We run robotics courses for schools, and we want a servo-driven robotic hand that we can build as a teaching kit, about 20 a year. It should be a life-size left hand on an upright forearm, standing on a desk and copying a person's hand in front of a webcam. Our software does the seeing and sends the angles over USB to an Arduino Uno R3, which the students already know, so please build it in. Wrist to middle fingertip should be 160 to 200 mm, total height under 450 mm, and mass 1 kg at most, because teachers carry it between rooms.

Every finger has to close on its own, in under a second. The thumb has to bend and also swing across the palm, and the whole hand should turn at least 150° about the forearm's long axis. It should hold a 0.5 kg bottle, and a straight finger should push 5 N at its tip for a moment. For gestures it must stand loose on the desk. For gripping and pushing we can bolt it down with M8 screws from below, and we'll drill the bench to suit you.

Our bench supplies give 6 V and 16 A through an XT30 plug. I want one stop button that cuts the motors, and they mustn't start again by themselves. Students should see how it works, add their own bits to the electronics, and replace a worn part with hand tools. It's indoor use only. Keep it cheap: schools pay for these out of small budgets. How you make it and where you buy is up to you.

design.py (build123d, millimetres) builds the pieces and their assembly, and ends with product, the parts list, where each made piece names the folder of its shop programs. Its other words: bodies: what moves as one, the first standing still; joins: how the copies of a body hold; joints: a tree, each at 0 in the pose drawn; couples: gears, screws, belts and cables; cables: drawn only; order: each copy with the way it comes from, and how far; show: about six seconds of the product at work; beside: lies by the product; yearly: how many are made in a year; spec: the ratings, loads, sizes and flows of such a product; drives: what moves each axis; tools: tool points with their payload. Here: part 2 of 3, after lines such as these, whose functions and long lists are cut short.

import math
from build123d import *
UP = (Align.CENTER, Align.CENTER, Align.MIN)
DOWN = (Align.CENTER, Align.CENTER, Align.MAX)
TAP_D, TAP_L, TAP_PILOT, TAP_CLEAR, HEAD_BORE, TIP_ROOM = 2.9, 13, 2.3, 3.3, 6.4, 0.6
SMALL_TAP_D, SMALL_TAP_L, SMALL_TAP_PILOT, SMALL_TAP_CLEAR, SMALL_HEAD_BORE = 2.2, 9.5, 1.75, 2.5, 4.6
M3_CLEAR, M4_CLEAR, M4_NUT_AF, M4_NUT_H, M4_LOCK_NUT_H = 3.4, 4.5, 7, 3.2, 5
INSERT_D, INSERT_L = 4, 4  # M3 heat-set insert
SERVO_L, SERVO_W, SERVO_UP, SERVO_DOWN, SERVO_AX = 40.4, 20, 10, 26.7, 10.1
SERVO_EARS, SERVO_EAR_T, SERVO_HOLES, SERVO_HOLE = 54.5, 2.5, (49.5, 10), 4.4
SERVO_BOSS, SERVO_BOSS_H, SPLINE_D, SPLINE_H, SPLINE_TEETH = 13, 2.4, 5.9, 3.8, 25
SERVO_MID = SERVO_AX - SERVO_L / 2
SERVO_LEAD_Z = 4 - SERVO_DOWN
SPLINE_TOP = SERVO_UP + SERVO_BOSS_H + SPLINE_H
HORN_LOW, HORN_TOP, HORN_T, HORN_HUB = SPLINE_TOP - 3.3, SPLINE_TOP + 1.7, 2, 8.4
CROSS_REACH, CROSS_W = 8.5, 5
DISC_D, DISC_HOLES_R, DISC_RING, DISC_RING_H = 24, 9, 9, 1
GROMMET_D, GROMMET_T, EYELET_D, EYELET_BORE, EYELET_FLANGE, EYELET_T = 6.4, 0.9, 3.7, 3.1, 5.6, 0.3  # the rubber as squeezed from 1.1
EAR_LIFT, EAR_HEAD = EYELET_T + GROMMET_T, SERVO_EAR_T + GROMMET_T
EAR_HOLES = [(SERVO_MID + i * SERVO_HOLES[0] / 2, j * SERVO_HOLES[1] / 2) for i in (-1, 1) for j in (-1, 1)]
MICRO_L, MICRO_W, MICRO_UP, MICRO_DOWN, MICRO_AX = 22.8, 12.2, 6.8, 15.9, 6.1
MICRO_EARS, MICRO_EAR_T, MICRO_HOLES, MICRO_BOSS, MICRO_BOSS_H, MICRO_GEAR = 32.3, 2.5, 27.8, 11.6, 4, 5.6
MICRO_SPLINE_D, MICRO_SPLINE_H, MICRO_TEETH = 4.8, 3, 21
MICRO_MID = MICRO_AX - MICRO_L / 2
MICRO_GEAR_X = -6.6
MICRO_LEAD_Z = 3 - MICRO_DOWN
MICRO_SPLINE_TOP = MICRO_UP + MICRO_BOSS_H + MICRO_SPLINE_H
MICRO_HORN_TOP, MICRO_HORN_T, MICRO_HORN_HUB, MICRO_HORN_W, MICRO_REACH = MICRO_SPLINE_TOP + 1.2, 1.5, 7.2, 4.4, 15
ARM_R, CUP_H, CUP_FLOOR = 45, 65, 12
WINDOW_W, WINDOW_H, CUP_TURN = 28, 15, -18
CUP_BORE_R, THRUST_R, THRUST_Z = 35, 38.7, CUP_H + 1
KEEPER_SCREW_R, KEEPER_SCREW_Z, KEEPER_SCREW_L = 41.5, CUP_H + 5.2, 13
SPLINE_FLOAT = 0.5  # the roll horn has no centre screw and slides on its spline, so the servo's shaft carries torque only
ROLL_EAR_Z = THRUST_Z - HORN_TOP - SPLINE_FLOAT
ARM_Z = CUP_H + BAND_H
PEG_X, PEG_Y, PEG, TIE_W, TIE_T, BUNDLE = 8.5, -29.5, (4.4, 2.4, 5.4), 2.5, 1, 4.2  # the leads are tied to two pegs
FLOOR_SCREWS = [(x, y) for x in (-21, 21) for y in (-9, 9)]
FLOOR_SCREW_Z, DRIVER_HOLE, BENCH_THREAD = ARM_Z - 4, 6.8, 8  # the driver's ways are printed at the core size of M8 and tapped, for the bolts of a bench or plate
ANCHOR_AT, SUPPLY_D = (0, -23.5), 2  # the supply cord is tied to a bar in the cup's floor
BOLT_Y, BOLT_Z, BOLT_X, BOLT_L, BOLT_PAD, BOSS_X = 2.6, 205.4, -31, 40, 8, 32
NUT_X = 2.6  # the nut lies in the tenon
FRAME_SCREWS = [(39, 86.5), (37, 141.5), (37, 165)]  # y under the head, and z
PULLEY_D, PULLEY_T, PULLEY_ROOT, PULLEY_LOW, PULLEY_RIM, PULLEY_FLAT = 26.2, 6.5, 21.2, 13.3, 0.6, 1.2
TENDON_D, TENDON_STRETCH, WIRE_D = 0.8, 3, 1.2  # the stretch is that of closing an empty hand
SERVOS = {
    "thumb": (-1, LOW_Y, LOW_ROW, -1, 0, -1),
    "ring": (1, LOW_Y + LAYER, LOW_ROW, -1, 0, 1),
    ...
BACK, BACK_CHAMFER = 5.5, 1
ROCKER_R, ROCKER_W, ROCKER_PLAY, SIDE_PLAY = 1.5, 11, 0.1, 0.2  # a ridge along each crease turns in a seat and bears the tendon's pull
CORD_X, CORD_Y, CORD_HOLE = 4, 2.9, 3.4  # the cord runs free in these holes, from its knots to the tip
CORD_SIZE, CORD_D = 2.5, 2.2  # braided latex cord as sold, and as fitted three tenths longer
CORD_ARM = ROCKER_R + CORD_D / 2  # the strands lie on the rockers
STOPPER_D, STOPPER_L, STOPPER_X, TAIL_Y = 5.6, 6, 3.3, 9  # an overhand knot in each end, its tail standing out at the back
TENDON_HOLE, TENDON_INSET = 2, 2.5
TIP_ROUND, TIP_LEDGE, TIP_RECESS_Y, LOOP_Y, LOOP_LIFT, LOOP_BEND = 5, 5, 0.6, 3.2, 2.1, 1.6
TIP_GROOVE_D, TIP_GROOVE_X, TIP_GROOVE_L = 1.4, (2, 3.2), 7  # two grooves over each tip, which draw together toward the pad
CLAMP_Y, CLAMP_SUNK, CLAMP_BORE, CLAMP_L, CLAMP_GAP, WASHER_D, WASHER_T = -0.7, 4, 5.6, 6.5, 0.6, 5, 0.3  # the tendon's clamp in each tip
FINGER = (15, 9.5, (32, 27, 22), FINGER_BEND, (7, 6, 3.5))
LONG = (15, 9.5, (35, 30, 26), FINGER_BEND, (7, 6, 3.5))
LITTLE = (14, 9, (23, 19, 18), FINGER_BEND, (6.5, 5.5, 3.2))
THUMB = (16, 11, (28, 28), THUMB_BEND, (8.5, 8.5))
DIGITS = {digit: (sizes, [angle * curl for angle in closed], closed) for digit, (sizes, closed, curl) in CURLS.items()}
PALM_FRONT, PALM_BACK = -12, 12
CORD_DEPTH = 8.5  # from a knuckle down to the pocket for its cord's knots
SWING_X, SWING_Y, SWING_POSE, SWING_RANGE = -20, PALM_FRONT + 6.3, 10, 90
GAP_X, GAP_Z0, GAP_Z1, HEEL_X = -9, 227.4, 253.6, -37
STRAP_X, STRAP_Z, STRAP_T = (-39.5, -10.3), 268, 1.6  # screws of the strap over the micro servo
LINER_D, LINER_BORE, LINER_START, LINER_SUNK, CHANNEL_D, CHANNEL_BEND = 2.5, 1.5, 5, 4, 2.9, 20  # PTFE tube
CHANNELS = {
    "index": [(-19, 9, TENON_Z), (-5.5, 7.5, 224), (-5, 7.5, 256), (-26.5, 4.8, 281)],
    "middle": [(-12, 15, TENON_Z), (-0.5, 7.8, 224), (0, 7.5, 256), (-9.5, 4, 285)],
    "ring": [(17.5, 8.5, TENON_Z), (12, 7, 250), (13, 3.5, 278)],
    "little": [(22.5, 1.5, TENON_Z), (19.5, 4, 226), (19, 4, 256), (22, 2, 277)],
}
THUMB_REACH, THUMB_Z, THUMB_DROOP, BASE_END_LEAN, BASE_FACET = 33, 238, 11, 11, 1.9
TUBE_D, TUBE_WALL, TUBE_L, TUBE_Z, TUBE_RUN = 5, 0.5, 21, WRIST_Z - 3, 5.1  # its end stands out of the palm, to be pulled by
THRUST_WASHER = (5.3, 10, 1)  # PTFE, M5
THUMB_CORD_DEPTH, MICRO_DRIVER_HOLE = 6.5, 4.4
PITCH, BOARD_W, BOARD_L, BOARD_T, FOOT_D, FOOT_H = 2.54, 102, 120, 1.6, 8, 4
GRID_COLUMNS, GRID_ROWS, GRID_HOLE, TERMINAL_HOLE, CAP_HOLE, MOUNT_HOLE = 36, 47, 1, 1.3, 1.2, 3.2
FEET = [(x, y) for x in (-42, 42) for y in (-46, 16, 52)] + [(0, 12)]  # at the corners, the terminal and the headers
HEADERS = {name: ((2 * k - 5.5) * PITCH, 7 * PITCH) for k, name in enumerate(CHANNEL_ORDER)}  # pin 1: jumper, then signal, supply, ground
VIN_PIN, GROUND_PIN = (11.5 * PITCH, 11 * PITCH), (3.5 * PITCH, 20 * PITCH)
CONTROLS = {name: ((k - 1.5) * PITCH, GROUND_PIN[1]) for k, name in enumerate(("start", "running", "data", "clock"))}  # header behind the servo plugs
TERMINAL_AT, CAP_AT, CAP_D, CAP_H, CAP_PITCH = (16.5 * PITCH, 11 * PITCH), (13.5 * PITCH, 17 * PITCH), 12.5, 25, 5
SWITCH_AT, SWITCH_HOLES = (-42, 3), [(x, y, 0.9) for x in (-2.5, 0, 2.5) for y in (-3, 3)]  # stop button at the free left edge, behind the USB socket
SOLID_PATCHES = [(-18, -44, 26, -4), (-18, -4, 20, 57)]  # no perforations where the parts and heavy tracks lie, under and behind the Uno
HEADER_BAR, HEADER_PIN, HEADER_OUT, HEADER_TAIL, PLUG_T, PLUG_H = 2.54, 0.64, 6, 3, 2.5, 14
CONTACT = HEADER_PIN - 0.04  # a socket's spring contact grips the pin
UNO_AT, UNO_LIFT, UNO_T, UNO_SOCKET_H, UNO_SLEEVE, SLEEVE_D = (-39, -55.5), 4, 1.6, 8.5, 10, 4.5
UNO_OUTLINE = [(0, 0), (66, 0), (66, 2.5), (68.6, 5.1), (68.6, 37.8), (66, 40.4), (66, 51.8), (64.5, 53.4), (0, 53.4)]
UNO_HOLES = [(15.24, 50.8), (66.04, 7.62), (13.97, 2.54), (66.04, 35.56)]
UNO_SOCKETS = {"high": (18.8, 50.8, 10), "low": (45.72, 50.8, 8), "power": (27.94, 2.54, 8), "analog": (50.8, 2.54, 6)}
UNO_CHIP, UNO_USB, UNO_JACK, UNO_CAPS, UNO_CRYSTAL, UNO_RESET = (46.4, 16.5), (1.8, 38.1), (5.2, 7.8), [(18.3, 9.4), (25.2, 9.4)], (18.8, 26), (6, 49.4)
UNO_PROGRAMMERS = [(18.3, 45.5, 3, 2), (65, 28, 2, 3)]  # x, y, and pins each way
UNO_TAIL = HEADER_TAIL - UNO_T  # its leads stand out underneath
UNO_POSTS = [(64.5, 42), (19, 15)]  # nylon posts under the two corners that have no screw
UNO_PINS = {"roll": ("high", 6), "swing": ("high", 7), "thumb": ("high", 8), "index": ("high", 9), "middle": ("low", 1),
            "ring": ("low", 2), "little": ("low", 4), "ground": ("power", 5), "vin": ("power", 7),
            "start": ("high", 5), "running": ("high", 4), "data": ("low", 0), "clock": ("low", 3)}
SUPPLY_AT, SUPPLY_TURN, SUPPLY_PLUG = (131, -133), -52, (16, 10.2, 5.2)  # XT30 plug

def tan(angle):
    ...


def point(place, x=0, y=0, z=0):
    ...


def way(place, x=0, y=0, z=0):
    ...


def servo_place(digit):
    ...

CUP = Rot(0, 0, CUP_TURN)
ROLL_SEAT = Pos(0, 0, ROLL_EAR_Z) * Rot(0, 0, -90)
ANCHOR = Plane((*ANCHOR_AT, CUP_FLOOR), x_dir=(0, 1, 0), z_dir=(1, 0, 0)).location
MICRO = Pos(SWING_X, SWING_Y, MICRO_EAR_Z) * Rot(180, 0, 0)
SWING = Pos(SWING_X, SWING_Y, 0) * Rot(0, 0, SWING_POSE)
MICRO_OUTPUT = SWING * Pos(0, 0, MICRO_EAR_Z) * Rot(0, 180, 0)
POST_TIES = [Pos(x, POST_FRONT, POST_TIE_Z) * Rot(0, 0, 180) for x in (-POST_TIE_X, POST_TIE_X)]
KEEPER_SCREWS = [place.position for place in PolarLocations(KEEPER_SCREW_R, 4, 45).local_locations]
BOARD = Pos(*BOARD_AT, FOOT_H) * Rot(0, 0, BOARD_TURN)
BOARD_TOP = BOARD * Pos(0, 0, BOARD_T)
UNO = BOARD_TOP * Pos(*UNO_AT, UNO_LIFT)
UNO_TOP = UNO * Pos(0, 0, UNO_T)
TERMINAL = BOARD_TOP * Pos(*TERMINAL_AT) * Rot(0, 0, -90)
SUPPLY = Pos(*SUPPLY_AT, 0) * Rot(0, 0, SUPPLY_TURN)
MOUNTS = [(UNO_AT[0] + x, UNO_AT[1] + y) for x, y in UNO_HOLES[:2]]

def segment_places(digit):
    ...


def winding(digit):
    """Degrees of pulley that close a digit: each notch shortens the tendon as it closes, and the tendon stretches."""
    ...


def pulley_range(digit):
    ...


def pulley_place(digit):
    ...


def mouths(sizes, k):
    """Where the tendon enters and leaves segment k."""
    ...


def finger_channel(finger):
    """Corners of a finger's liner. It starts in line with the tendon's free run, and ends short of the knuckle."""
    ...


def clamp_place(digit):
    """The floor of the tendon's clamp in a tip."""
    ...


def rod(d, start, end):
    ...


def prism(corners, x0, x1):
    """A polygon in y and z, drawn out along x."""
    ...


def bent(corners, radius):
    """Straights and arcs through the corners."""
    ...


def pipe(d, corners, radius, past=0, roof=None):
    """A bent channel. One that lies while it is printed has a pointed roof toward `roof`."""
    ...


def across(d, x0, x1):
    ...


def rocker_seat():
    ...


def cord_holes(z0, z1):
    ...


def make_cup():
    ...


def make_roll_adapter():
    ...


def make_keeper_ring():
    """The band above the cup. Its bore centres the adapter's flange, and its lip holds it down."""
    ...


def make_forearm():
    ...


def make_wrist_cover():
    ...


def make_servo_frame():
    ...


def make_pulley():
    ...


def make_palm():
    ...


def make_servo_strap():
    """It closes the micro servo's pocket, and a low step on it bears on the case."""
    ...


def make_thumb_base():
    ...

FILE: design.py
def phalanx(sizes, k):
    """Segment k of a digit: a D-section with a rocker at its root, and a seat or a rounded tip at its end."""
    width, front, lengths, bends, *_ = sizes
    length, is_tip, half = lengths[k], k == len(lengths) - 1, width / 2
    with BuildPart() as segment:
        with BuildSketch():
            with BuildLine():
                ThreePointArc((-half, half - front), (0, -front), (half, half - front))
                Polyline((half, half - front), (half, BACK), (-half, BACK), (-half, half - front))
            make_face()
        extrude(amount=length)
        if is_tip:
            fillet(segment.faces().sort_by(Axis.Z)[-1].edges().sort_by(Axis.Y)[:-1], TIP_ROUND)
        with Locations(*[Location((x, BACK, length / 2), (0, 0, 45)) for x in (-half, half)]):
            Box(BACK_CHAMFER * math.sqrt(2), BACK_CHAMFER * math.sqrt(2), length, mode=Mode.SUBTRACT)
        add(cord_holes(0, length), mode=Mode.SUBTRACT)
        # root: half of the notch, and the rocker
        add(prism([(0, 0), (-15, 15 * tan(bends[k] / 2)), (-15, -1), (0, -1)], -width, width), mode=Mode.SUBTRACT)
        add(across(2 * ROCKER_R, -ROCKER_W / 2, ROCKER_W / 2))
        entry, leave = mouths(sizes, k)
        heading = (leave - entry).normalized()
        add(rod(TENDON_HOLE, entry - heading * 2, leave + heading * (CLAMP_SUNK + 1 if is_tip else 2)), mode=Mode.SUBTRACT)
        if is_tip:
            # recess in the back, where the cord turns, and the tendon's clamp
            ledge, floor = length - TIP_LEDGE, Vector(0, CLAMP_Y, length - CLAMP_SUNK)
            add(prism([(BACK + 1, ledge - 0.4), (TIP_RECESS_Y + 0.8, ledge + 1.6), (TIP_RECESS_Y - 0.4, length + 1), (BACK + 1, length + 1)], -width, width), mode=Mode.SUBTRACT)
            add(rod(CLAMP_BORE, floor, floor + (0, 0, CLAMP_SUNK)), mode=Mode.SUBTRACT)
            add(rod(SMALL_TAP_PILOT, floor, floor - (0, 0, CLAMP_L)), mode=Mode.SUBTRACT)
            # grooves over the round
            low, high = TIP_GROOVE_X
            for side in (-1, 1):
                corners = [(side * low, -front - TIP_GROOVE_D / 2, length - TIP_GROOVE_L), (side * high, TIP_GROOVE_D - front, length - 0.2), (side * high, BACK, length - 0.2)]
                add(pipe(TIP_GROOVE_D, [*map(Vector, corners)], TIP_ROUND), mode=Mode.SUBTRACT)
        else:
            end = Pos(0, 0, length)
            add(end * prism([(0, 0), (0, 1), (-15, 1), (-15, -15 * tan(bends[k + 1] / 2))], -width, width), mode=Mode.SUBTRACT)
            add(end * rocker_seat(), mode=Mode.SUBTRACT)
    return segment.part


def make_proximal_phalanx():
    return phalanx(FINGER, 0)


def make_middle_phalanx():
    return phalanx(FINGER, 1)


def make_fingertip():
    return phalanx(FINGER, 2)


def make_long_proximal_phalanx():
    return phalanx(LONG, 0)


def make_long_middle_phalanx():
    return phalanx(LONG, 1)


def make_long_fingertip():
    return phalanx(LONG, 2)


def make_little_proximal_phalanx():
    return phalanx(LITTLE, 0)


def make_little_middle_phalanx():
    return phalanx(LITTLE, 1)


def make_little_fingertip():
    return phalanx(LITTLE, 2)


def make_thumb_phalanx():
    return phalanx(THUMB, 0)


def make_thumb_tip():
    return phalanx(THUMB, 1)


def make_pivot_tube():
    with BuildPart() as tube:
        with BuildSketch():
            Circle(TUBE_D / 2)
            Circle(TUBE_D / 2 - TUBE_WALL, mode=Mode.SUBTRACT)
        extrude(amount=TUBE_L)
    return tube.part


# ================================================================ power board
def part_holes():
    """x, y and diameter of the holes that take leads."""
    pins = [(x, y + k * PITCH) for x, y in HEADERS.values() for k in range(4)] + [VIN_PIN, GROUND_PIN, *CONTROLS.values()]
    return ([(x, y, GRID_HOLE) for x, y in pins] + [(TERMINAL_AT[0], TERMINAL_AT[1] + k * PITCH, TERMINAL_HOLE) for k in (-1, 1)]
            + [(CAP_AT[0] + k * CAP_PITCH / 2, CAP_AT[1], CAP_HOLE) for k in (-1, 1)] + [(SWITCH_AT[0] + x, SWITCH_AT[1] + y, d) for x, y, d in SWITCH_HOLES])


def perforations():
    """The empty holes of the grid."""
    taken = [(x, y, 2.2) for x, y, _ in part_holes()] + [(x, y, 4.4) for x, y in MOUNTS] + [(*TERMINAL_AT, 1), (*SWITCH_AT, 4)]
    grid = [((i - (GRID_COLUMNS - 1) / 2) * PITCH, (j - (GRID_ROWS - 1) / 2) * PITCH) for i in range(GRID_COLUMNS) for j in range(GRID_ROWS)]
    return [(x, y) for x, y in grid if not any(x0 < x < x1 and y0 < y < y1 for x0, y0, x1, y1 in SOLID_PATCHES)
            and all(math.hypot(x - u, y - v) > r for u, v, r in taken)]


def make_power_board():
    holes = [(x, y, GRID_HOLE) for x, y in perforations()] + part_holes() + [(x, y, MOUNT_HOLE) for x, y in MOUNTS]
    outline = Face(Wire.make_rect(BOARD_W, BOARD_L), [Wire.make_circle(d / 2, Plane((x, y, 0))) for x, y, d in holes])
    with BuildPart() as board:
        add(Solid.extrude(outline, (0, 0, BOARD_T)), clean=False)
    return board.part


# ================================================================ bought pieces
def make_servo_case():
    with BuildPart() as case:
        with Locations((SERVO_MID, 0, -SERVO_DOWN)):
            Box(SERVO_L, SERVO_W, SERVO_UP + SERVO_DOWN, align=UP)
        fillet(case.edges(), 1)
        for z in (-2.6, 3 - SERVO_DOWN):  # seams between lid, middle and floor
            with BuildSketch(Plane.XY.offset(z)):
                with Locations((SERVO_MID, 0)):
                    Rectangle(SERVO_L + 1, SERVO_W + 1)
                    RectangleRounded(SERVO_L - 0.5, SERVO_W - 0.5, 0.8, mode=Mode.SUBTRACT)
            extrude(amount=0.3, mode=Mode.SUBTRACT)
        with BuildSketch():
            with Locations((SERVO_MID, 0)):
                RectangleRounded(SERVO_EARS, SERVO_W - 1, 1.6)
            with Locations(*EAR_HOLES):
                Circle(SERVO_HOLE / 2, mode=Mode.SUBTRACT)
        extrude(amount=SERVO_EAR_T)
        with Locations((SERVO_MID, 0, SERVO_EAR_T)):
            Box(SERVO_EARS - 4, 1.4, 1.4, align=UP)  # ribs on the ears
        with Locations((0, 0, SERVO_UP)):
            Cylinder(SERVO_BOSS / 2, SERVO_BOSS_H, align=UP)
            with Locations((-8, 0)):
                Cylinder(5, SERVO_BOSS_H, align=UP)
        with Locations((0, 0, SERVO_UP + SERVO_BOSS_H)):
            Cylinder(SPLINE_D / 2 + 0.05, 2, align=DOWN, mode=Mode.SUBTRACT)
        with Locations((SERVO_AX, 0, SERVO_LEAD_Z)):
            Box(3, 3 * WIRE_D + 0.8, WIRE_D + 0.6, mode=Mode.SUBTRACT)  # where the lead comes out
    return case.part


def make_servo_grommets():
    with BuildPart() as grommets:
        with Locations(*EAR_HOLES):
            Cylinder(SERVO_HOLE / 2, SERVO_EAR_T, align=UP)
            with Locations((0, 0, -GROMMET_T), (0, 0, SERVO_EAR_T)):
                Cylinder(GROMMET_D / 2, GROMMET_T, align=UP)
            Cylinder(EYELET_D / 2, 4 * EAR_HEAD, mode=Mode.SUBTRACT)
    return grommets.part


def make_servo_eyelets():
    with BuildPart() as eyelets:
        with Locations(*[(x, y, -EAR_LIFT) for x, y in EAR_HOLES]):
            Cylinder(EYELET_FLANGE / 2, EYELET_T, align=UP)
            Cylinder(EYELET_D / 2, EAR_LIFT + EAR_HEAD, align=UP)
            Cylinder(EYELET_BORE / 2, EAR_LIFT + EAR_HEAD, align=UP, mode=Mode.SUBTRACT)
    return eyelets.part


def splined_shaft(d, teeth, top, height, screw):
    with BuildPart() as shaft:
        with Locations((0, 0, top)):
            Cylinder(d / 2, height + 2, align=DOWN)
            with PolarLocations(d / 2, teeth):
                Box(0.6, 0.36, height - 0.4, align=DOWN, mode=Mode.SUBTRACT)
            Cylinder(screw / 2, height + 1.4, align=DOWN, mode=Mode.SUBTRACT)
    return shaft.part


def spline_socket(d, teeth, top, depth):
    with BuildPart() as socket:
        with Locations((0, 0, top)):
            Cylinder(d / 2 + 0.03, depth, align=DOWN)
            with PolarLocations(d / 2, teeth):
                Box(0.5, 0.3, depth, align=DOWN, mode=Mode.SUBTRACT)
    return socket.part


def make_servo_output():
    return splined_shaft(SPLINE_D, SPLINE_TEETH, SPLINE_TOP, SPLINE_H, 3)


def make_cross_horn():
    with BuildPart() as horn:
        with Locations((0, 0, HORN_LOW)):
            Cylinder(HORN_HUB / 2, HORN_TOP - HORN_LOW, align=UP)
        with BuildSketch(Plane.XY.offset(HORN_TOP)):
            for turn in (0, 90):
                SlotOverall(2 * CROSS_REACH, CROSS_W, rotation=turn)
            with PolarLocations(CROSS_REACH - CROSS_W / 2, 4):
                Circle(0.7, mode=Mode.SUBTRACT)
        extrude(amount=-HORN_T)
        add(spline_socket(SPLINE_D, SPLINE_TEETH, SPLINE_TOP, SPLINE_TOP - HORN_LOW), mode=Mode.SUBTRACT)
        Cylinder(1.6, 2 * HORN_TOP, mode=Mode.SUBTRACT)
    return horn.part


def make_round_horn():
    with BuildPart() as horn:
        with Locations((0, 0, HORN_LOW)):
            Cylinder(HORN_HUB / 2, HORN_TOP - HORN_LOW, align=UP)
        with Locations((0, 0, HORN_TOP)):
            Cylinder(DISC_D / 2, HORN_T, align=DOWN)
            Cylinder(DISC_RING / 2, DISC_RING_H, align=UP)
            with PolarLocations(DISC_HOLES_R, 4, 45):
                Cylinder(SMALL_TAP_D / 2 + 0.1, HORN_T, align=DOWN, mode=Mode.SUBTRACT)
        add(spline_socket(SPLINE_D, SPLINE_TEETH, SPLINE_TOP, SPLINE_TOP - HORN_LOW), mode=Mode.SUBTRACT)
        Cylinder(1.6, 4 * HORN_TOP, mode=Mode.SUBTRACT)
    return horn.part


def make_micro_servo_case():
    with BuildPart() as case:
        with Locations((MICRO_MID, 0, -MICRO_DOWN)):
            Box(MICRO_L, MICRO_W, MICRO_UP + MICRO_DOWN, align=UP)
        fillet(case.edges().filter_by(Axis.Z), 0.6)
        with BuildSketch():
            with Locations((MICRO_MID, 0)):
                RectangleRounded(MICRO_EARS, MICRO_W, 1)
                with GridLocations(MICRO_HOLES, 1, 2, 1):
                    Circle(1, mode=Mode.SUBTRACT)
        extrude(amount=MICRO_EAR_T)
        with Locations((0, 0, MICRO_UP)):
            Cylinder(MICRO_BOSS / 2, MICRO_BOSS_H, align=UP)
            with Locations((MICRO_GEAR_X, 0)):
                Cylinder(MICRO_GEAR / 2, MICRO_BOSS_H, align=UP)
        with Locations((0, 0, MICRO_UP + MICRO_BOSS_H)):
            Cylinder(MICRO_SPLINE_D / 2 + 0.05, 2, align=DOWN, mode=Mode.SUBTRACT)
        with Locations((MICRO_AX, 0, MICRO_LEAD_Z)):
            Box(3, 3 * WIRE_D + 0.8, WIRE_D + 0.6, mode=Mode.SUBTRACT)  # where the lead comes out
    return case.part


def make_micro_servo_output():
    return splined_shaft(MICRO_SPLINE_D, MICRO_TEETH, MICRO_SPLINE_TOP, MICRO_SPLINE_H, 2)


def make_micro_horn():
    with BuildPart() as horn:
        with Locations((0, 0, MICRO_HORN_TOP)):
            Cylinder(MICRO_HORN_HUB / 2, 3.7, align=DOWN)
        with BuildSketch(Plane.XY.offset(MICRO_HORN_TOP)):
            with Locations(((MICRO_REACH - MICRO_HORN_W / 2) / 2, 0)):
                SlotOverall(MICRO_REACH + MICRO_HORN_W / 2, MICRO_HORN_W)
            with Locations(*[(x, 0) for x in (7, 10, 13)]):
                Circle(0.5, mode=Mode.SUBTRACT)
        extrude(amount=-MICRO_HORN_T)
        add(spline_socket(MICRO_SPLINE_D, MICRO_TEETH, MICRO_SPLINE_TOP, 2.5), mode=Mode.SUBTRACT)
        Cylinder(1.1, 4 * MICRO_HORN_TOP, mode=Mode.SUBTRACT)
    return horn.part


def pan_screw(d, length, head, height, point_length=0):
    """Pan head with a cross recess; the head bears on z = 0."""
    tip = [(d * 0.1, -length), (d / 2, point_length - length)] if point_length else [(d * 0.38, -length), (d / 2, d * 0.12 - length)]
    with BuildPart() as screw:
        with BuildSketch(Plane.XZ):
            Polygon((0, -length), *tip, (d / 2, 0), (head / 2, 0), (head / 2, height * 0.5), (head * 0.3, height), (0, height), align=None)
        revolve(axis=Axis.Z)
        with Locations((0, 0, height)):
            for turn in (0, 90):
                Box(head * 0.5, d * 0.22, height * 0.55, rotation=(0, 0, turn), align=DOWN, mode=Mode.SUBTRACT)
    return screw.part


def make_tapping_screw():
    return pan_screw(TAP_D, TAP_L, 5.5, 2.4, 2.3)


def make_horn_screw():
    return pan_screw(SMALL_TAP_D, SMALL_TAP_L, 4.2, 1.8, 1.8)


def make_pulley_screw():
    return pan_screw(3, 8, 5.6, 2.4)


def make_floor_screw():
    return pan_screw(3, 8, 5.6, 2.4)


def make_floor_insert():
    with BuildPart() as insert:
        Cylinder(INSERT_D / 2, INSERT_L, align=DOWN)
        Cylinder(1.5, INSERT_L, align=DOWN, mode=Mode.SUBTRACT)
    return insert.part


def make_keeper_screw():
    return pan_screw(SMALL_TAP_D, KEEPER_SCREW_L, 4.2, 1.8, 1.8)


def make_clamp_screw():
    return pan_screw(SMALL_TAP_D, CLAMP_L, 4.2, 1.8, 1.8)


def make_micro_screw():
    return pan_screw(2, 4, 4, 1.6)


def make_controller_screw():
    return pan_screw(3, 20, 5.6, 2.4)


def make_wrist_screw():
    with BuildPart() as screw:
        with BuildSketch(Plane.XZ):
            with BuildLine():
                Polyline((1.6, 2.2), (0, 2.2), (0, -BOLT_L), (1.55, -BOLT_L), (2, 0.5 - BOLT_L), (2, 0), (3.8, 0), (3.8, 0.35))
                RadiusArc((3.8, 0.35), (1.6, 2.2), -4)
            make_face()
        revolve(axis=Axis.Z)
        with BuildSketch(Plane.XY.offset(2.2)):
            RegularPolygon(1.25, 6, major_radius=False)
        extrude(amount=-1.4, mode=Mode.SUBTRACT)
    return screw.part


def nut(d, flats, height):
    with BuildPart() as hexagon:
        with BuildSketch():
            RegularPolygon(flats / 2, 6, major_radius=False)
            Circle(d / 2, mode=Mode.SUBTRACT)
        extrude(amount=height)
    return hexagon.part


def make_wrist_nut():
    with BuildPart() as lock_nut:
        add(nut(4, M4_NUT_AF, M4_NUT_H))
        with Locations((0, 0, M4_NUT_H)):
            Cone(3.3, 2.8, M4_LOCK_NUT_H - M4_NUT_H, align=UP)
        Cylinder(2, M4_LOCK_NUT_H, align=UP, mode=Mode.SUBTRACT)
    return lock_nut.part


def make_controller_nut():
    return nut(3, 5.5, 2.4)


def washer(hole, d, thickness):
    with BuildPart() as disc:
        Cylinder(d / 2, thickness, align=UP)
        Cylinder(hole / 2, thickness, align=UP, mode=Mode.SUBTRACT)
    return disc.part


def make_clamp_washer():
    return washer(SMALL_TAP_D, WASHER_D, WASHER_T)


def make_thrust_washer():
    return washer(*THRUST_WASHER)


def sleeve(height):
    with BuildPart() as spacer:
        Cylinder(SLEEVE_D / 2, height, align=UP)
        Cylinder(1.55, height, align=UP, mode=Mode.SUBTRACT)
    return spacer.part


def make_lower_spacer():
    return sleeve(UNO_LIFT)


def make_upper_spacer():
    return sleeve(UNO_SLEEVE)


def tie(bundle):
    """A cable tie drawn up round a peg and the wires that lie on it."""
    width, depth = PEG[0], PEG[1] + bundle
    with BuildPart() as strap:
        with BuildSketch():
            with Locations((0, depth / 2 - PEG[1])):
                RectangleRounded(width + 2 * TIE_T, depth + 2 * TIE_T, TIE_T)
                Rectangle(width, depth, mode=Mode.SUBTRACT)
        extrude(amount=TIE_W)
        with Locations((0, bundle + TIE_T / 2)):
            Box(4.4, 4, 4, align=(Align.CENTER, Align.MIN, Align.MIN))  # head
    return strap.part


def make_cable_tie():
    return tie(BUNDLE)


def make_cord_tie():
    return tie(SUPPLY_D)


def liner(finger):
    path = Wire(bent(finger_channel(finger), CHANNEL_BEND))
    with BuildPart() as tube:
        with BuildSketch(Plane(path @ 0, z_dir=path % 0)):
            Circle(LINER_D / 2)
            Circle(LINER_BORE / 2, mode=Mode.SUBTRACT)
        sweep(path=path)
    return tube.part


def make_index_liner():
    return liner("index")


def make_middle_liner():
    return liner("middle")


def make_ring_liner():
    return liner("ring")


def make_little_liner():
    return liner("little")


def stopper():
    """An overhand knot that bears on z = 0, drawn as a barrel"""
    with BuildPart() as knot:
        Cylinder(STOPPER_D / 2, STOPPER_L, align=DOWN)
        fillet(knot.edges().group_by(Axis.Z)[0], CORD_SIZE)
        fillet(knot.edges().group_by(Axis.Z)[-1], CORD_D / 2)
        add(rod(CORD_SIZE, (0, 0, -STOPPER_L / 2), (0, TAIL_Y - CORD_ARM, -STOPPER_L / 2)))
    return knot.part


def cord(digit, k):
    """Both strands of a digit's cord across joint k, from the middle of one segment to the next, seen from the segment above the joint.
    The cord is one length, which turns in the tip and ends in two knots; it is drawn as one piece for each joint"""
    sizes, pose, _ = DIGITS[digit]
    lengths, below = sizes[2], Rot(-pose[k], 0, 0)
    is_tip, depth = k == len(lengths) - 1, THUMB_CORD_DEPTH if digit == "thumb" else CORD_DEPTH
    down, knot = lengths[k - 1] / 2 if k else depth + STOPPER_L / 4, stopper()
    with BuildPart() as strands:
        for side in (-1, 1):
            x = side * CORD_X
            add(rod(CORD_D, point(below, x, CORD_ARM, -down), point(below, x, CORD_ARM)))
            if k == 0:
                add(below * Pos(side * STOPPER_X, CORD_ARM, -depth) * knot)
            if pose[k]:
                section = Face(Wire.make_circle(CORD_D / 2, Plane((x, CORD_ARM, 0))))
                add(Solid.revolve(section, pose[k], Axis((0, 0, 0), (-1, 0, 0))))
            if not is_tip:
                add(rod(CORD_D, (x, CORD_ARM, 0), (x, CORD_ARM, lengths[k] / 2)))
        if is_tip:
            strand = [(CORD_ARM, 0), (CORD_ARM, 2 * ROCKER_R), (LOOP_Y, lengths[k] - TIP_LEDGE + LOOP_LIFT)]
            add(pipe(CORD_D, [Vector(-CORD_X, y, z) for y, z in strand] + [Vector(CORD_X, y, z) for y, z in strand[::-1]], LOOP_BEND))
    return strands.part


def make_index_knuckle_cord():
    return cord("index", 0)


def make_index_middle_joint_cord():
    return cord("index", 1)


def make_index_end_joint_cord():
    return cord("index", 2)


def make_middle_knuckle_cord():
    return cord("middle", 0)


def make_middle_middle_joint_cord():
    return cord("middle", 1)


def make_middle_end_joint_cord():
    return cord("middle", 2)


def make_ring_knuckle_cord():
    return cord("ring", 0)


def make_ring_middle_joint_cord():
    return cord("ring", 1)


def make_ring_end_joint_cord():
    return cord("ring", 2)


def make_little_knuckle_cord():
    return cord("little", 0)


def make_little_middle_joint_cord():
    return cord("little", 1)


def make_little_end_joint_cord():
    return cord("little", 2)


def make_thumb_first_joint_cord():
    return cord("thumb", 0)


def make_thumb_end_joint_cord():
    return cord("thumb", 1)


def make_foot():
    with BuildPart() as foot:
        Cone(FOOT_D * 0.42, FOOT_D / 2, FOOT_H, align=DOWN)
    return foot.part


def make_uno_board():
    with BuildPart() as board:
        with BuildSketch():
            Polygon(*UNO_OUTLINE, align=None)
            with Locations(*UNO_HOLES):
                Circle(MOUNT_HOLE / 2, mode=Mode.SUBTRACT)
        extrude(amount=UNO_T)
    return board.part


def make_uno_black_parts():
    """Sockets, processor, jack, regulator and small chips, standing on z = 0."""
    with BuildPart() as parts:
        for x, y, count in UNO_SOCKETS.values():
            with Locations((x + (count - 1) * PITCH / 2, y)):
                Box(count * PITCH, PLUG_T, UNO_SOCKET_H, align=UP)
                with Locations((0, 0, UNO_SOCKET_H)), GridLocations(PITCH, 1, count, 1):
                    Box(CONTACT, CONTACT, HEADER_OUT + 0.5, align=DOWN, mode=Mode.SUBTRACT)
        with Locations(UNO_CHIP):
            Box(35.4, 10, 3.6, align=UP)
            Box(34.8, 6.6, 7.4, align=UP)
        with Locations(UNO_JACK):
            Box(14, 9, 6.5, align=UP)
            with Locations((0, 0, 6.5)):
                Cylinder(4.2, 14, rotation=(0, 90, 0))
            with Locations((-5.3, 0)):
                Box(3.4, 9, 11, align=UP)
            with Locations((-2, 0, 6.5)):
                Cylinder(3.1, 10, rotation=(0, 90, 0), mode=Mode.SUBTRACT)
                Cylinder(1, 10, rotation=(0, 90, 0))
        for x, y, w, d, h in ((7.5, 18, 3.5, 6.5, 1.6), (20, 35, 5, 5, 1), (22, 3.2, 4.4, 2.6, 2), (18.3, 45.5, 7.6, 5, 2.5), (65, 28, 5, 7.6, 2.5)):
            with Locations((x, y)):
                Box(w, d, h, align=UP)
        with Locations(*UNO_CAPS):
            Box(6.6, 6.6, 0.8, align=UP)
    return parts.part


def uno_leads():
    """Where leads come through the Uno: sockets, processor, programming pins, crystal, USB socket and jack."""
    grids = [(x + (count - 1) * PITCH / 2, y, PITCH, PITCH, count, 1) for x, y, count in UNO_SOCKETS.values()]
    grids += [(x, y, PITCH, PITCH, columns, rows) for x, y, columns, rows in UNO_PROGRAMMERS]
    grids += [(*UNO_CHIP, PITCH, 3 * PITCH, 14, 2), (*UNO_CRYSTAL, 4.9, 1, 2, 1), (UNO_USB[0] + 6, UNO_USB[1], 2, 2.5, 2, 2), (UNO_JACK[0] + 3, UNO_JACK[1], 6, 1, 2, 1)]
    return [(x + (i - (columns - 1) / 2) * dx, y + (j - (rows - 1) / 2) * dy) for x, y, dx, dy, columns, rows in grids for i in range(columns) for j in range(rows)]


def make_uno_metal_parts():
    """USB-B shell, capacitors, crystal, reset button, the processor's legs, the programming pins, and the leads' tails underneath."""
    with BuildPart() as parts:
        with Locations(UNO_USB):
            Box(16, 12, 11, align=UP)
            with Locations((-4, 0, 5.6)):
                Box(8, 8.6, 7.8, mode=Mode.SUBTRACT)
                Box(8, 5.6, 3.2)
        with Locations(*[(x, y, 0.8) for x, y in UNO_CAPS]):
            Cylinder(3.15, 5, align=UP)
        with BuildSketch():
            with Locations(UNO_CRYSTAL):
                SlotOverall(11, 4.6)
        extrude(amount=3.5)
        with Locations(UNO_RESET):
            Box(6, 6, 2.6, align=UP)
            Cylinder(1.6, 3.8, align=UP)
        with Locations((*UNO_CHIP, 3.6)), GridLocations(PITCH, 7.2, 14, 2):
            Box(1.3, 0.6, 2.4, align=UP)
        for x, y, across_count, along_count in UNO_PROGRAMMERS:
            with Locations((x, y, 2.5)), GridLocations(PITCH, PITCH, across_count, along_count):
                Box(HEADER_PIN, HEADER_PIN, HEADER_OUT, align=UP)
        with Locations(*[(x, y, -UNO_T) for x, y in uno_leads()]):
            Box(HEADER_PIN, HEADER_PIN, UNO_TAIL, align=DOWN)
    return parts.part


def header(count):
    with BuildPart() as strip:
        with Locations(*[(0, k * PITCH) for k in range(count)]):
            Box(PLUG_T, PITCH, HEADER_BAR, align=UP)
            with Locations((0, 0, -HEADER_TAIL)):
                Box(HEADER_PIN, HEADER_PIN, HEADER_TAIL + HEADER_BAR + HEADER_OUT, align=UP)
    return strip.part


def make_servo_header():
    return header(4)


def make_control_header():
    return header(len(CONTROLS))


def make_single_header():
    return header(1)

def plug(count, male=False):
    """A crimp housing on the 2.54 mm pitch, its wires leaving at the top."""
    with BuildPart() as housing:
        with Locations((0, (count - 1) * PITCH / 2)):
            Box(PLUG_T, count * PITCH - 0.04, PLUG_H, align=UP)
        with Locations(*[(0, k * PITCH) for k in range(count)]):
            if male:
                Box(HEADER_PIN, HEADER_PIN, HEADER_OUT, align=DOWN)
            else:
                Box(CONTACT, CONTACT, HEADER_OUT + 0.5, align=UP, mode=Mode.SUBTRACT)
            with Locations((0, 0, PLUG_H)):
                Box(1.7, 1.7, 2, align=DOWN, mode=Mode.SUBTRACT)
    return housing.part


def make_servo_plug():
    return plug(3)


def make_jumper_socket():
    return plug(1)


def make_jumper_pin():
    return plug(1, male=True)


def make_terminal_housing():
    with BuildPart() as housing:
        with BuildSketch(Plane.YZ):
            Polygon((-4, 0), (3.6, 0), (3.6, 6.4), (3.2, 10), (-2.6, 10), (-4, 6.4), align=None)
        extrude(amount=2 * PITCH, both=True)
        with GridLocations(2 * PITCH, 1, 2, 1):
            with Locations((0, -0.8, 1.2)):
                Box(3.8, 6.4, 5.2, align=UP, mode=Mode.SUBTRACT)
            with Locations((0, 0, 6)):
                Cylinder(1.9, 4, align=UP, mode=Mode.SUBTRACT)
            Cylinder(0.55, 4, mode=Mode.SUBTRACT)
    return housing.part


def make_terminal_clamps():
    with BuildPart() as clamps:
        with GridLocations(2 * PITCH, 1, 2, 1):
            with Locations((0, 0, 1.2)):
                Box(3.8, 4.8, 5.2, align=UP)
                Cylinder(0.5, 4, align=DOWN)
            with Locations((0, 0, 2)):
                Box(2.4, 6, 3.2, align=UP, mode=Mode.SUBTRACT)
            with Locations((0, 0, 6.4)):
                Cylinder(1.8, 2.6, align=UP)
            with Locations((0, 0, 9)):
                Box(4, 0.6, 1.6, mode=Mode.SUBTRACT)
    return clamps.part


def make_capacitor_sleeve():
    with BuildPart() as can:
        Cylinder(CAP_D / 2, CAP_H, align=UP)
        fillet(can.edges().filter_by(GeomType.CIRCLE), 0.7)
        with Locations((0, 0, 3)):
            Torus(CAP_D / 2 + 0.4, 0.9, mode=Mode.SUBTRACT)
        with Locations((0, 0, CAP_H)):
            Cylinder(CAP_D / 2 - 1.2, 1, align=DOWN, mode=Mode.SUBTRACT)
        with GridLocations(CAP_PITCH, 1, 2, 1):
            Cylinder(0.4, HEADER_TAIL, align=DOWN)
    return can.part


def make_capacitor_top():
    with BuildPart() as top:
        with Locations((0, 0, CAP_H - 1)):
            Cylinder(CAP_D / 2 - 1.2, 0.9, align=UP)
        with Locations((0, 0, CAP_H - 0.1)):
            for turn in (0, 90):
                Box(8, 0.4, 0.3, rotation=(0, 0, turn), align=DOWN, mode=Mode.SUBTRACT)  # vent
    return top.part


def make_supply_plug():
    length, width, height = SUPPLY_PLUG
    with BuildPart() as body:
        with Locations((length / 2, 0)):
            Box(length, width, height, align=UP)
        chamfer(body.edges().filter_by(Axis.X).group_by(Axis.Y)[0], 1.3)
        with Locations(*[(x, y, height / 2) for x in (0, length) for y in (-2.5, 2.5)]):
            Cylinder(1.1, 6, rotation=(0, 90, 0), mode=Mode.SUBTRACT)
    return body.part


# ================================================================ where the copies stand
FLIP = Rot(180, 0, 0)
ROLL_SERVO = CUP * ROLL_SEAT
ROLL_OUTPUT = Pos(0, 0, ROLL_EAR_Z)
SEGMENTS = {digit: segment_places(digit) for digit in DIGITS}
JUMPERS = HEADERS | {"ground": GROUND_PIN, "vin": VIN_PIN} | CONTROLS
SERVO_PLUGS = {name: BOARD_TOP * Pos(x, y + PITCH, HEADER_BAR) for name, (x, y) in HEADERS.items()}
JUMPER_SOCKETS = {name: BOARD_TOP * Pos(x, y, HEADER_BAR) for name, (x, y) in JUMPERS.items()}
JUMPER_PINS = {name: UNO_TOP * Pos(UNO_SOCKETS[row][0] + k * PITCH, UNO_SOCKETS[row][1], UNO_SOCKET_H) for name, (row, k) in UNO_PINS.items()}
SERVO_PLACES = [*map(servo_place, SERVOS), ROLL_SERVO]
EAR_SCREWS = [place * Pos(x, y, EAR_HEAD) for place in SERVO_PLACES for x, y in EAR_HOLES]
CLAMPS = [clamp_place(digit) * Pos(0, 0, CLAMP_GAP) for digit in DIGITS]

if __name__ == "__main__":
    servo_case, servo_output, cross_horn, pulley = make_servo_case(), make_servo_output(), make_cross_horn(), make_pulley()
    proximal, middle, fingertip = make_proximal_phalanx(), make_middle_phalanx(), make_fingertip()
    tapping_screw, horn_screw, pulley_screw, keeper_screw = make_tapping_screw(), make_horn_screw(), make_pulley_screw(), make_keeper_screw()
    controller_screw, controller_nut, lower_spacer, upper_spacer = make_controller_screw(), make_controller_nut(), make_lower_spacer(), make_upper_spacer()
    servo_header, single_header, foot = make_servo_header(), make_single_header(), make_foot()
    servo_plug, jumper_socket, jumper_pin = make_servo_plug(), make_jumper_socket(), make_jumper_pin()
    cable_tie, clamp_screw, clamp_washer = make_cable_tie(), make_clamp_screw(), make_clamp_washer()
    servo_grommets, servo_eyelets, floor_screw, floor_insert = make_servo_grommets(), make_servo_eyelets(), make_floor_screw(), make_floor_insert()
    assembly = Compound(children=[
        CUP * make_cup(),  # Cup-1
        Location() * make_roll_adapter(),  # Roll adapter-1
        CUP * make_keeper_ring(),  # Keeper ring-1
        *[CUP * Pos(spot.X, spot.Y, KEEPER_SCREW_Z) * keeper_screw for spot in KEEPER_SCREWS],  # Keeper screw
        Location() * make_forearm(),  # Forearm-1
        Location() * make_servo_frame(),  # Servo frame-1
        Location() * make_wrist_cover(),  # Wrist cover-1
        Location() * make_palm(),  # Palm-1
        SWING * make_thumb_base(),  # Thumb base-1
        Pos(SWING_X, SWING_Y, TUBE_Z) * make_pivot_tube(),  # Pivot tube-1
        Pos(SWING_X, SWING_Y, GAP_Z0) * make_thrust_washer(),  # Thrust washer-1
        *[SEGMENTS[finger][0] * proximal for finger in ("index", "ring")],  # Proximal phalanx
        *[SEGMENTS[finger][1] * middle for finger in ("index", "ring")],  # Middle phalanx
        *[SEGMENTS[finger][2] * fingertip for finger in ("index", "ring")],  # Fingertip
        SEGMENTS["middle"][0] * make_long_proximal_phalanx(),  # Long proximal phalanx-1
        SEGMENTS["middle"][1] * make_long_middle_phalanx(),  # Long middle phalanx-1
        SEGMENTS["middle"][2] * make_long_fingertip(),  # Long fingertip-1
        SEGMENTS["little"][0] * make_little_proximal_phalanx(),  # Little proximal phalanx-1
        SEGMENTS["little"][1] * make_little_middle_phalanx(),  # Little middle phalanx-1
        SEGMENTS["little"][2] * make_little_fingertip(),  # Little fingertip-1
        SEGMENTS["thumb"][0] * make_thumb_phalanx(),  # Thumb phalanx-1
        SEGMENTS["thumb"][1] * make_thumb_tip(),  # Thumb tip-1
        SEGMENTS["index"][0] * make_index_knuckle_cord(),  # Index knuckle cord-1
        SEGMENTS["index"][1] * make_index_middle_joint_cord(),  # Index middle joint cord-1
        SEGMENTS["index"][2] * make_index_end_joint_cord(),  # Index end joint cord-1
        SEGMENTS["middle"][0] * make_middle_knuckle_cord(),  # Middle knuckle cord-1
        SEGMENTS["middle"][1] * make_middle_middle_joint_cord(),  # Middle middle joint cord-1
        SEGMENTS["middle"][2] * make_middle_end_joint_cord(),  # Middle end joint cord-1
        SEGMENTS["ring"][0] * make_ring_knuckle_cord(),  # Ring knuckle cord-1
        SEGMENTS["ring"][1] * make_ring_middle_joint_cord(),  # Ring middle joint cord-1
        SEGMENTS["ring"][2] * make_ring_end_joint_cord(),  # Ring end joint cord-1
        SEGMENTS["little"][0] * make_little_knuckle_cord(),  # Little knuckle cord-1
        SEGMENTS["little"][1] * make_little_middle_joint_cord(),  # Little middle joint cord-1
        SEGMENTS["little"][2] * make_little_end_joint_cord(),  # Little end joint cord-1
        SEGMENTS["thumb"][0] * make_thumb_first_joint_cord(),  # Thumb first joint cord-1
        SEGMENTS["thumb"][1] * make_thumb_end_joint_cord(),  # Thumb end joint cord-1
        Location() * make_index_liner(),  # Index liner-1
        Location() * make_middle_liner(),  # Middle liner-1
        Location() * make_ring_liner(),  # Ring liner-1
        Location() * make_little_liner(),  # Little liner-1
        *[place * clamp_washer for place in CLAMPS],  # Clamp washer
        *[place * Pos(0, 0, WASHER_T) * clamp_screw for place in CLAMPS],  # Clamp screw
        *[place * servo_case for place in SERVO_PLACES],  # Servo case
        *[place * servo_grommets for place in SERVO_PLACES],  # Servo grommets
        *[place * servo_eyelets for place in SERVO_PLACES],  # Servo eyelets
        *[place * servo_output for place in (*map(pulley_place, SERVOS), ROLL_OUTPUT)],  # Servo output
        *[pulley_place(digit) * cross_horn for digit in SERVOS],  # Cross horn
        *[pulley_place(digit) * pulley for digit in SERVOS],  # Pulley
        *[pulley_place(digit) * Pos(0, 0, PULLEY_LOW + PULLEY_T) * pulley_screw for digit in SERVOS],  # Pulley screw
        *[place * tapping_screw for place in EAR_SCREWS],  # Tapping screw
        *[Pos(0, y, z) * Rot(-90, 0, 0) * tapping_screw for y, z in FRAME_SCREWS],  # Tapping screw
        *[Pos(x, y, ARM_Z) * FLIP * floor_insert for x, y in FLOOR_SCREWS],  # Floor insert
        *[Pos(x, y, FLOOR_SCREW_Z) * FLIP * floor_screw for x, y in FLOOR_SCREWS],  # Floor screw
        ROLL_OUTPUT * Pos(0, 0, SPLINE_FLOAT) * make_round_horn(),  # Round horn-1
        *[Pos(0, 0, THRUST_Z - HORN_T) * place * FLIP * horn_screw for place in PolarLocations(DISC_HOLES_R, 4, 45)],  # Horn screw
        MICRO * make_micro_servo_case(),  # Micro servo case-1
        MICRO_OUTPUT * make_micro_servo_output(),  # Micro servo output-1
        MICRO_OUTPUT * make_micro_horn(),  # Micro horn-1
        MICRO_OUTPUT * Pos(0, 0, MICRO_HORN_TOP) * make_micro_screw(),  # Micro screw-1
        Location() * make_servo_strap(),  # Servo strap-1
        *[Pos(x, PALM_FRONT - STRAP_T, STRAP_Z) * Rot(90, 0, 0) * clamp_screw for x in STRAP_X],  # Clamp screw
        Pos(BOLT_X, BOLT_Y, BOLT_Z) * Rot(0, -90, 0) * make_wrist_screw(),  # Wrist screw-1
        Pos(NUT_X, BOLT_Y, BOLT_Z) * Rot(0, 90, 0) * Rot(0, 0, 90) * make_wrist_nut(),  # Wrist nut-1
        *[Pos(x, PEG_Y, ARM_Z) * cable_tie for x in (-PEG_X, PEG_X)],  # Cable tie
        *[CUP * place * cable_tie for place in POST_TIES],  # Cable tie
        CUP * ANCHOR * make_cord_tie(),  # Cord tie-1
        BOARD * make_power_board(),  # Power board-1
        *[BOARD * Pos(x, y) * foot for x, y in FEET],  # Foot
        *[UNO * Pos(x, y, -UNO_LIFT) * FLIP * foot for x, y in UNO_POSTS],  # Foot
        TERMINAL * make_terminal_housing(),  # Terminal housing-1
        TERMINAL * make_terminal_clamps(),  # Terminal clamps-1
        BOARD_TOP * Pos(*CAP_AT) * make_capacitor_sleeve(),  # Capacitor sleeve-1
        BOARD_TOP * Pos(*CAP_AT) * make_capacitor_top(),  # Capacitor top-1
        *[BOARD_TOP * Pos(x, y) * servo_header for x, y in HEADERS.values()],  # Servo header
        *[BOARD_TOP * Pos(x, y) * single_header for x, y in (GROUND_PIN, VIN_PIN)],  # Single header
        BOARD_TOP * Pos(*CONTROLS["start"]) * Rot(0, 0, -90) * make_control_header(),  # Control header-1
        UNO * make_uno_board(),  # Uno board-1
        UNO_TOP * make_uno_black_parts(),  # Uno black parts-1
        UNO_TOP * make_uno_metal_parts(),  # Uno metal parts-1
        *[BOARD_TOP * Pos(x, y) * lower_spacer for x, y in MOUNTS],  # Lower spacer
        *[UNO_TOP * Pos(x, y) * upper_spacer for x, y in UNO_HOLES[:2]],  # Upper spacer
        *[UNO_TOP * Pos(x, y, UNO_SLEEVE) * controller_screw for x, y in UNO_HOLES[:2]],  # Controller screw
        *[BOARD * Pos(x, y) * FLIP * controller_nut for x, y in MOUNTS],  # Controller nut
        *[place * servo_plug for place in SERVO_PLUGS.values()],  # Servo plug
        *[place * jumper_socket for place in JUMPER_SOCKETS.values()],  # Jumper socket
        *[place * jumper_pin for place in JUMPER_PINS.values()],  # Jumper pin
        SUPPLY * make_supply_plug(),  # Supply plug-1
    ])

# ================================================================ the product
GREY = "#707475 plastic"
IN_PLA = ("Cup", "Roll adapter", "Keeper ring", "Forearm", "Wrist cover", "Palm", "Thumb base", "Servo strap", "Pulley", "Proximal phalanx", "Middle phalanx",
          "Long proximal phalanx", "Long middle phalanx", "Little proximal phalanx", "Little middle phalanx", "Thumb phalanx")
IN_PETG = ("Servo frame", "Fingertip", "Long fingertip", "Little fingertip", "Thumb tip")  # the frame bears the servos' warmth, and the tips their clamps
SERVO = "hobby servo standard 55 g, metal gears, 1.08 N m"
MICRO_SERVO = "hobby servo micro 9 g, plastic gears, 0.18 N m"
CONTROLLER = "Arduino Uno R3 controller module, 5 V, 6 to 20 V at VIN"
TIE = "cable tie 2.5 mm wide, nylon, 80 N, drawn up and clipped"
TERMINAL_BLOCK = "screw terminal KF301, 2 poles, 5.08 mm pitch, 300 V, 16 A"
CAPACITOR = "electrolytic capacitor 2200 uF 16 V, 12.5 x 25"


def bought(name, material, finish, grams, **more):
    return {"bought": name, "material": material, "finish": finish, "grams": grams, **more}


def tapped(d, pitch, top, depth):
    return [{"male": False, "d": d, "pitch": pitch, "from": [0, 0, top], "to": [0, 0, top - depth]}]


PIECES = {name: {"folder": name.lower().replace(" ", "_"), "material": "PETG" if name in IN_PETG else "PLA", "finish": GREY} for name in IN_PLA + IN_PETG} | {
    "Pivot tube": {"folder": "pivot_tube", "material": "brass C260", "finish": "brass"},
    "Power board": {"folder": "power_board", "material": "FR4", "finish": "#e08a2c plastic"},
    "Servo case": bought(SERVO, "pa6, glass-filled", "black plastic", 53.8),
    "Servo output": bought(SERVO, "brass", "brass", 1.2, threads=tapped(3, 0.5, SPLINE_TOP, SPLINE_H + 1.4)),
    "Servo grommets": bought(SERVO, "rubber", "black rubber", 0.2),
    "Servo eyelets": bought(SERVO, "brass", "brass", 0.6),
    "Cross horn": bought("servo horn, four arms, clipped to 17 mm across, 25-tooth spline", "pa6", "black plastic", 0.7),
    "Round horn": bought("servo horn, round 24 mm, 25-tooth spline", "pa6", "black plastic", 1.2),
    "Micro servo case": bought(MICRO_SERVO, "pc", "#16267a plastic", 8.6),
    "Micro servo output": bought(MICRO_SERVO, "pa6", "white plastic", 0.1, threads=tapped(2, 0.4, MICRO_SPLINE_TOP, MICRO_SPLINE_H + 1.4)),
    "Micro horn": bought("micro servo horn, one arm 15 mm, 21-tooth spline", "pa6", "white plastic", 0.2),
    "Thrust washer": bought("ptfe washer M5, 5.3 x 10 x 1", "ptfe", "white plastic", 0.12),
    "Clamp screw": {"bought": "TAPPING 2.2x6.5"},
    "Clamp washer": {"bought": "ISO7089 M2"},
    "Keeper screw": {"bought": "TAPPING 2.2x13"},
    "Tapping screw": {"bought": "TAPPING 2.9x13"},
    "Floor screw": {"bought": "ISO7045 M3x8"},
    "Floor insert": {"bought": "INSERT M3x4"},
    "Horn screw": {"bought": "TAPPING 2.2x9.5"},
    "Pulley screw": {"bought": "ISO7045 M3x8", "finish": "blackened steel"},
    "Micro screw": {"bought": "ISO7045 M2x4"},
    "Wrist screw": {"bought": "ISO7380 M4x40", "finish": "blackened steel"},
    "Wrist nut": {"bought": "ISO10511 M4"},
    "Controller screw": {"bought": "ISO7045 M3x20"},
    "Controller nut": {"bought": "ISO4032 M3"},
    "Lower spacer": bought("round spacer M3 x 4, outside 4.5", "brass", "nickel", 0.3),
    "Upper spacer": bought("round spacer M3 x 10, outside 4.5", "brass", "nickel", 0.7),
    "Cable tie": bought(TIE, "pa66", "black plastic", 0.1),
    "Cord tie": bought(TIE, "pa66", "black plastic", 0.1),
    "Foot": bought("self-adhesive board support post, nylon, 8 x 4", "pa66", "black plastic", 0.15),
    "Uno board": bought(CONTROLLER, "FR4", "#174a8c plastic", 12),
    "Uno black parts": bought(CONTROLLER, "pbt", "black plastic", 8),
    "Uno metal parts": bought(CONTROLLER, "steel, tinned", "tin", 5),
    "Terminal housing": bought(TERMINAL_BLOCK, "pa66", "#5fae4a plastic", 0.5),
    "Terminal clamps": bought(TERMINAL_BLOCK, "brass, tinned", "tin", 1.2),
    "Capacitor sleeve": bought(CAPACITOR, "aluminium", "#24160f plastic", 4.3),
    "Capacitor top": bought(CAPACITOR, "aluminium", "aluminium", 0.2),
    "Servo header": bought("pin header 1x4, 2.54 mm pitch, straight, 3 A", "brass", "black plastic", 0.24),
    "Control header": bought("pin header 1x4, 2.54 mm pitch, straight, 3 A", "brass", "black plastic", 0.24),
    "Single header": bought("pin header 1x1, 2.54 mm pitch, straight, 3 A", "brass", "black plastic", 0.06),
    "Servo plug": bought("servo lead plug, 3 poles, 2.54 mm pitch, 3 A", "pa66", "black plastic", 0.4),
    "Jumper socket": bought("jumper lead plug, female, 2.54 mm pitch", "pa66", "black plastic", 0.15),
    "Jumper pin": bought("jumper lead plug, male, 2.54 mm pitch", "pa66", "black plastic", 0.15),
    "Supply plug": bought("XT30 power plug, 2 poles, 15 A, 30 A peak", "pa66", "black plastic", 1.5),
} | {f"{finger.capitalize()} liner": bought(f"PTFE tube 2.5 x 1.5, cut for the {finger} finger", "ptfe", "white plastic", 0.7, flexible=True) for finger in CHANNELS}


# ---- Bodies and joints
LINKS = {"index": ["Proximal phalanx-1", "Middle phalanx-1", "Fingertip-1"],
         "middle": ["Long proximal phalanx-1", "Long middle phalanx-1", "Long fingertip-1"],
         "ring": ["Proximal phalanx-2", "Middle phalanx-2", "Fingertip-2"],
         "little": ["Little proximal phalanx-1", "Little middle phalanx-1", "Little fingertip-1"],
         "thumb": ["Thumb phalanx-1", "Thumb tip-1"]}
NUMBER = {digit: k + 1 for k, digit in enumerate(SERVOS)}
ROLL_NUMBER = len(SERVOS) + 1


def copies(piece, first, last):
    return [f"{piece}-{k}" for k in range(first, last + 1)]


def xyz(vector):
    return [round(v, 4) for v in vector]


def chain(digit):
    """The bodies of a digit, from the one that carries it to its tip."""
    if digit == "thumb":
        return ["thumb base", "thumb proximal", "thumb tip"]
    return ["forearm", f"{digit} proximal", f"{digit} middle", f"{digit} tip"]


def joint_names(digit):
    return [f"{digit} {name}" for name in (("first joint", "end joint") if digit == "thumb" else ("knuckle", "middle joint", "end joint"))]


EAR_NAMES = {name: copies("Tapping screw", 4 * k + 1, 4 * k + 4) for k, name in enumerate((*SERVOS, "roll"))}
FRAME_NAMES, FLOOR_NAMES, INSERT_NAMES = copies("Tapping screw", 25, 27), copies("Floor screw", 1, 4), copies("Floor insert", 1, 4)
KEEPER_NAMES, LINER_NAMES = copies("Keeper screw", 1, 4), [f"{finger.capitalize()} liner-1" for finger in CHANNELS]
ARM_TIES, CUP_TIES = copies("Cable tie", 1, 2), copies("Cable tie", 3, 4)
STRAP_NAMES = copies("Clamp screw", 6, 7)  # the first five are in the tips
CORDS = {digit: [f"{name.capitalize()} cord" for name in joint_names(digit)] for digit in DIGITS}
PIECES |= {name: bought(f"elastic cord {CORD_SIZE} mm, latex core in polyester braid, for the {name[:-5].lower()}", "rubber NR", "black rubber", 0.3)
           for names in CORDS.values() for name in names}
BODIES = {
    "cup": ["Cup-1"],
    "forearm": ["Forearm-1", "Roll adapter-1", "Servo frame-1", "Wrist cover-1", "Palm-1", "Pivot tube-1", "Thrust washer-1", "Wrist screw-1", "Wrist nut-1",
                "Micro servo case-1", "Servo strap-1", *STRAP_NAMES, f"Servo output-{ROLL_NUMBER}", "Round horn-1", *copies("Horn screw", 1, 4), *ARM_TIES, *LINER_NAMES,
                *(name for piece in ("Servo case", "Servo grommets", "Servo eyelets") for name in copies(piece, 1, len(SERVOS))),
                *copies("Tapping screw", 1, 4 * len(SERVOS)), *FLOOR_NAMES, *INSERT_NAMES, *FRAME_NAMES],
    "thumb base": ["Thumb base-1", "Micro horn-1", "Micro servo output-1", "Micro screw-1"],
}
JOINTS = [
    {"name": "roll", "type": "hinge", "on": "cup", "moves": "forearm", "at": [0, 0, CUP_H], "axis": [0, 0, 1], "range": [CUP_TURN - 90, CUP_TURN + 90]},
    {"name": "thumb swing", "type": "hinge", "on": "forearm", "moves": "thumb base", "at": [SWING_X, SWING_Y, THUMB_Z], "axis": [0, 0, 1],
     "range": [-SWING_POSE, SWING_RANGE - SWING_POSE]},
]
# Standard servo: 1.08 N m at stall and 0.14 s for 60 degrees, at 6 V. Micro servo: 0.18 N m and 0.1 s. A third of stall is borne steadily.
STANDARD_RATING, MICRO_RATING = {"rated": 0.36, "peak": 1.08, "speed": 430}, {"rated": 0.06, "peak": 0.18, "speed": 600}
DRIVES = [{"joint": "roll", "by": [f"Servo case-{ROLL_NUMBER}", f"Servo output-{ROLL_NUMBER}"], **STANDARD_RATING},
          {"joint": "thumb swing", "by": ["Micro servo case-1", "Micro servo output-1"], **MICRO_RATING}]
JOINS = []  # the micro servo needs none: the screwed strap bears on its case and keeps it in its pocket
JOINS += [[strap, "Roll adapter-1", "tie"] for strap in ARM_TIES] + [[strap, "Cup-1", "tie"] for strap in (*CUP_TIES, "Cord tie-1")]
JOINS += [[insert, "Forearm-1", "press"] for insert in INSERT_NAMES]  # knurled, and melted into a hole of their size
COUPLES = []
for digit, (sizes, pose, closed) in DIGITS.items():
    n, bodies, drive = NUMBER[digit], chain(digit), f"{digit} pulley"
    BODIES[drive] = [f"Pulley-{n}", f"Cross horn-{n}", f"Servo output-{n}", f"Pulley screw-{n}"]
    # The range opens and closes an empty hand, with 30 mm of the 34.5 that the servo's 180 degrees wind.
    # The other 4.5 are the controller's reserve, for the tendon's stretch against an object and for trim; they move no joint and are left out
    JOINTS.append({"name": drive, "type": "hinge", "on": "forearm", "moves": drive, "at": xyz(point(servo_place(digit), z=SPLINE_TOP)),
                   "axis": [-SERVOS[digit][5], 0, 0], "range": list(pulley_range(digit))})
    DRIVES.append({"joint": drive, "by": [f"Servo case-{n}", f"Servo output-{n}"], **STANDARD_RATING})
    holders = ["Thumb base-1" if digit == "thumb" else "Palm-1", *LINKS[digit]]
    for k, name in enumerate(joint_names(digit)):
        strands = f"{CORDS[digit][k]}-1"
        BODIES[bodies[k + 1]] = [LINKS[digit][k]]
        BODIES[bodies[k]].append(strands)
        # The cord ties each segment to the one below. Only its knots are fast: it slides in the segments' holes and over their rockers.
        JOINS += [[strands, holder, "tie"] for holder in holders[k:k + 2]]
        JOINTS.append({"name": name, "type": "hinge", "on": bodies[k], "moves": bodies[k + 1], "at": xyz(SEGMENTS[digit][k].position),
                       "axis": xyz(way(SEGMENTS[digit][k], x=1)), "range": [-pose[k], sizes[3][k] - pose[k]], "flexes": strands})
        # One tendon sets only the sum of a digit's angles. The cord pulls alike at all joints, so in free air the knuckle, with the longest lever, leads;
        # where its stop or an object holds one joint the next goes on. The fixed ratios spread that over the whole stroke
        COUPLES.append({"follows": name, "drive": drive, "ratio": closed[k] / winding(digit), "cable": True})
for k, digit in enumerate(DIGITS):
    BODIES[chain(digit)[-1]] += [f"Clamp screw-{k + 1}", f"Clamp washer-{k + 1}"]
STRIPS = [*copies("Servo header", 1, len(HEADERS)), *copies("Single header", 1, 2), "Control header-1"]
SOLDERED, SOCKET_HEADERS = ["Terminal clamps-1", "Capacitor sleeve-1", *STRIPS], STRIPS[:-1] + STRIPS[-1:] * len(CONTROLS)
FOOT_NAMES, POST_NAMES = copies("Foot", 1, len(FEET)), copies("Foot", len(FEET) + 1, len(FEET) + len(UNO_POSTS))
JOINS += [[part, "Power board-1", "solder"] for part in SOLDERED] + [[post, "Power board-1", "glue"] for post in FOOT_NAMES + POST_NAMES]
JOINS += [[f"Servo plug-{k}", f"Servo header-{k}", "press"] for k in range(1, len(HEADERS) + 1)]
JOINS += [[f"Jumper socket-{k + 1}", strip, "press"] for k, strip in enumerate(SOCKET_HEADERS)]
JOINS += [[pin, "Uno black parts-1", "press"] for pin in copies("Jumper pin", 1, len(UNO_PINS))]


# ---- Cables. A stop is (body, point) or (body, point, direction).
def stops(body, *spots, place=Location()):
    return [(body, point(place, *spot)) for spot in spots]


def aimed(route):
    """Gives each stop a direction, halfway between the runs to its neighbours."""
    spots = [stop[1] for stop in route]
    runs = [(b - a).normalized() for a, b in zip(spots, spots[1:])]
    means = [runs[0], *((u + v).normalized() for u, v in zip(runs, runs[1:])), runs[-1]]
    return [(stop[0], stop[1], Vector(stop[2]) if len(stop) > 2 else mean) for stop, mean in zip(route, means)]


def cable(d, finish, route):
    return {"d": d, "finish": finish, "through": [[body, xyz(spot), xyz(heading)] for body, spot, heading in aimed(route)]}


def along(body, corners, radius, place=Location()):
    """Stops on the bends of a channel."""
    arcs = bent([point(place, *corner) for corner in corners], radius)[1::2]
    return [(body, arc @ t, arc % t) for arc in arcs for t in (0, 1)]
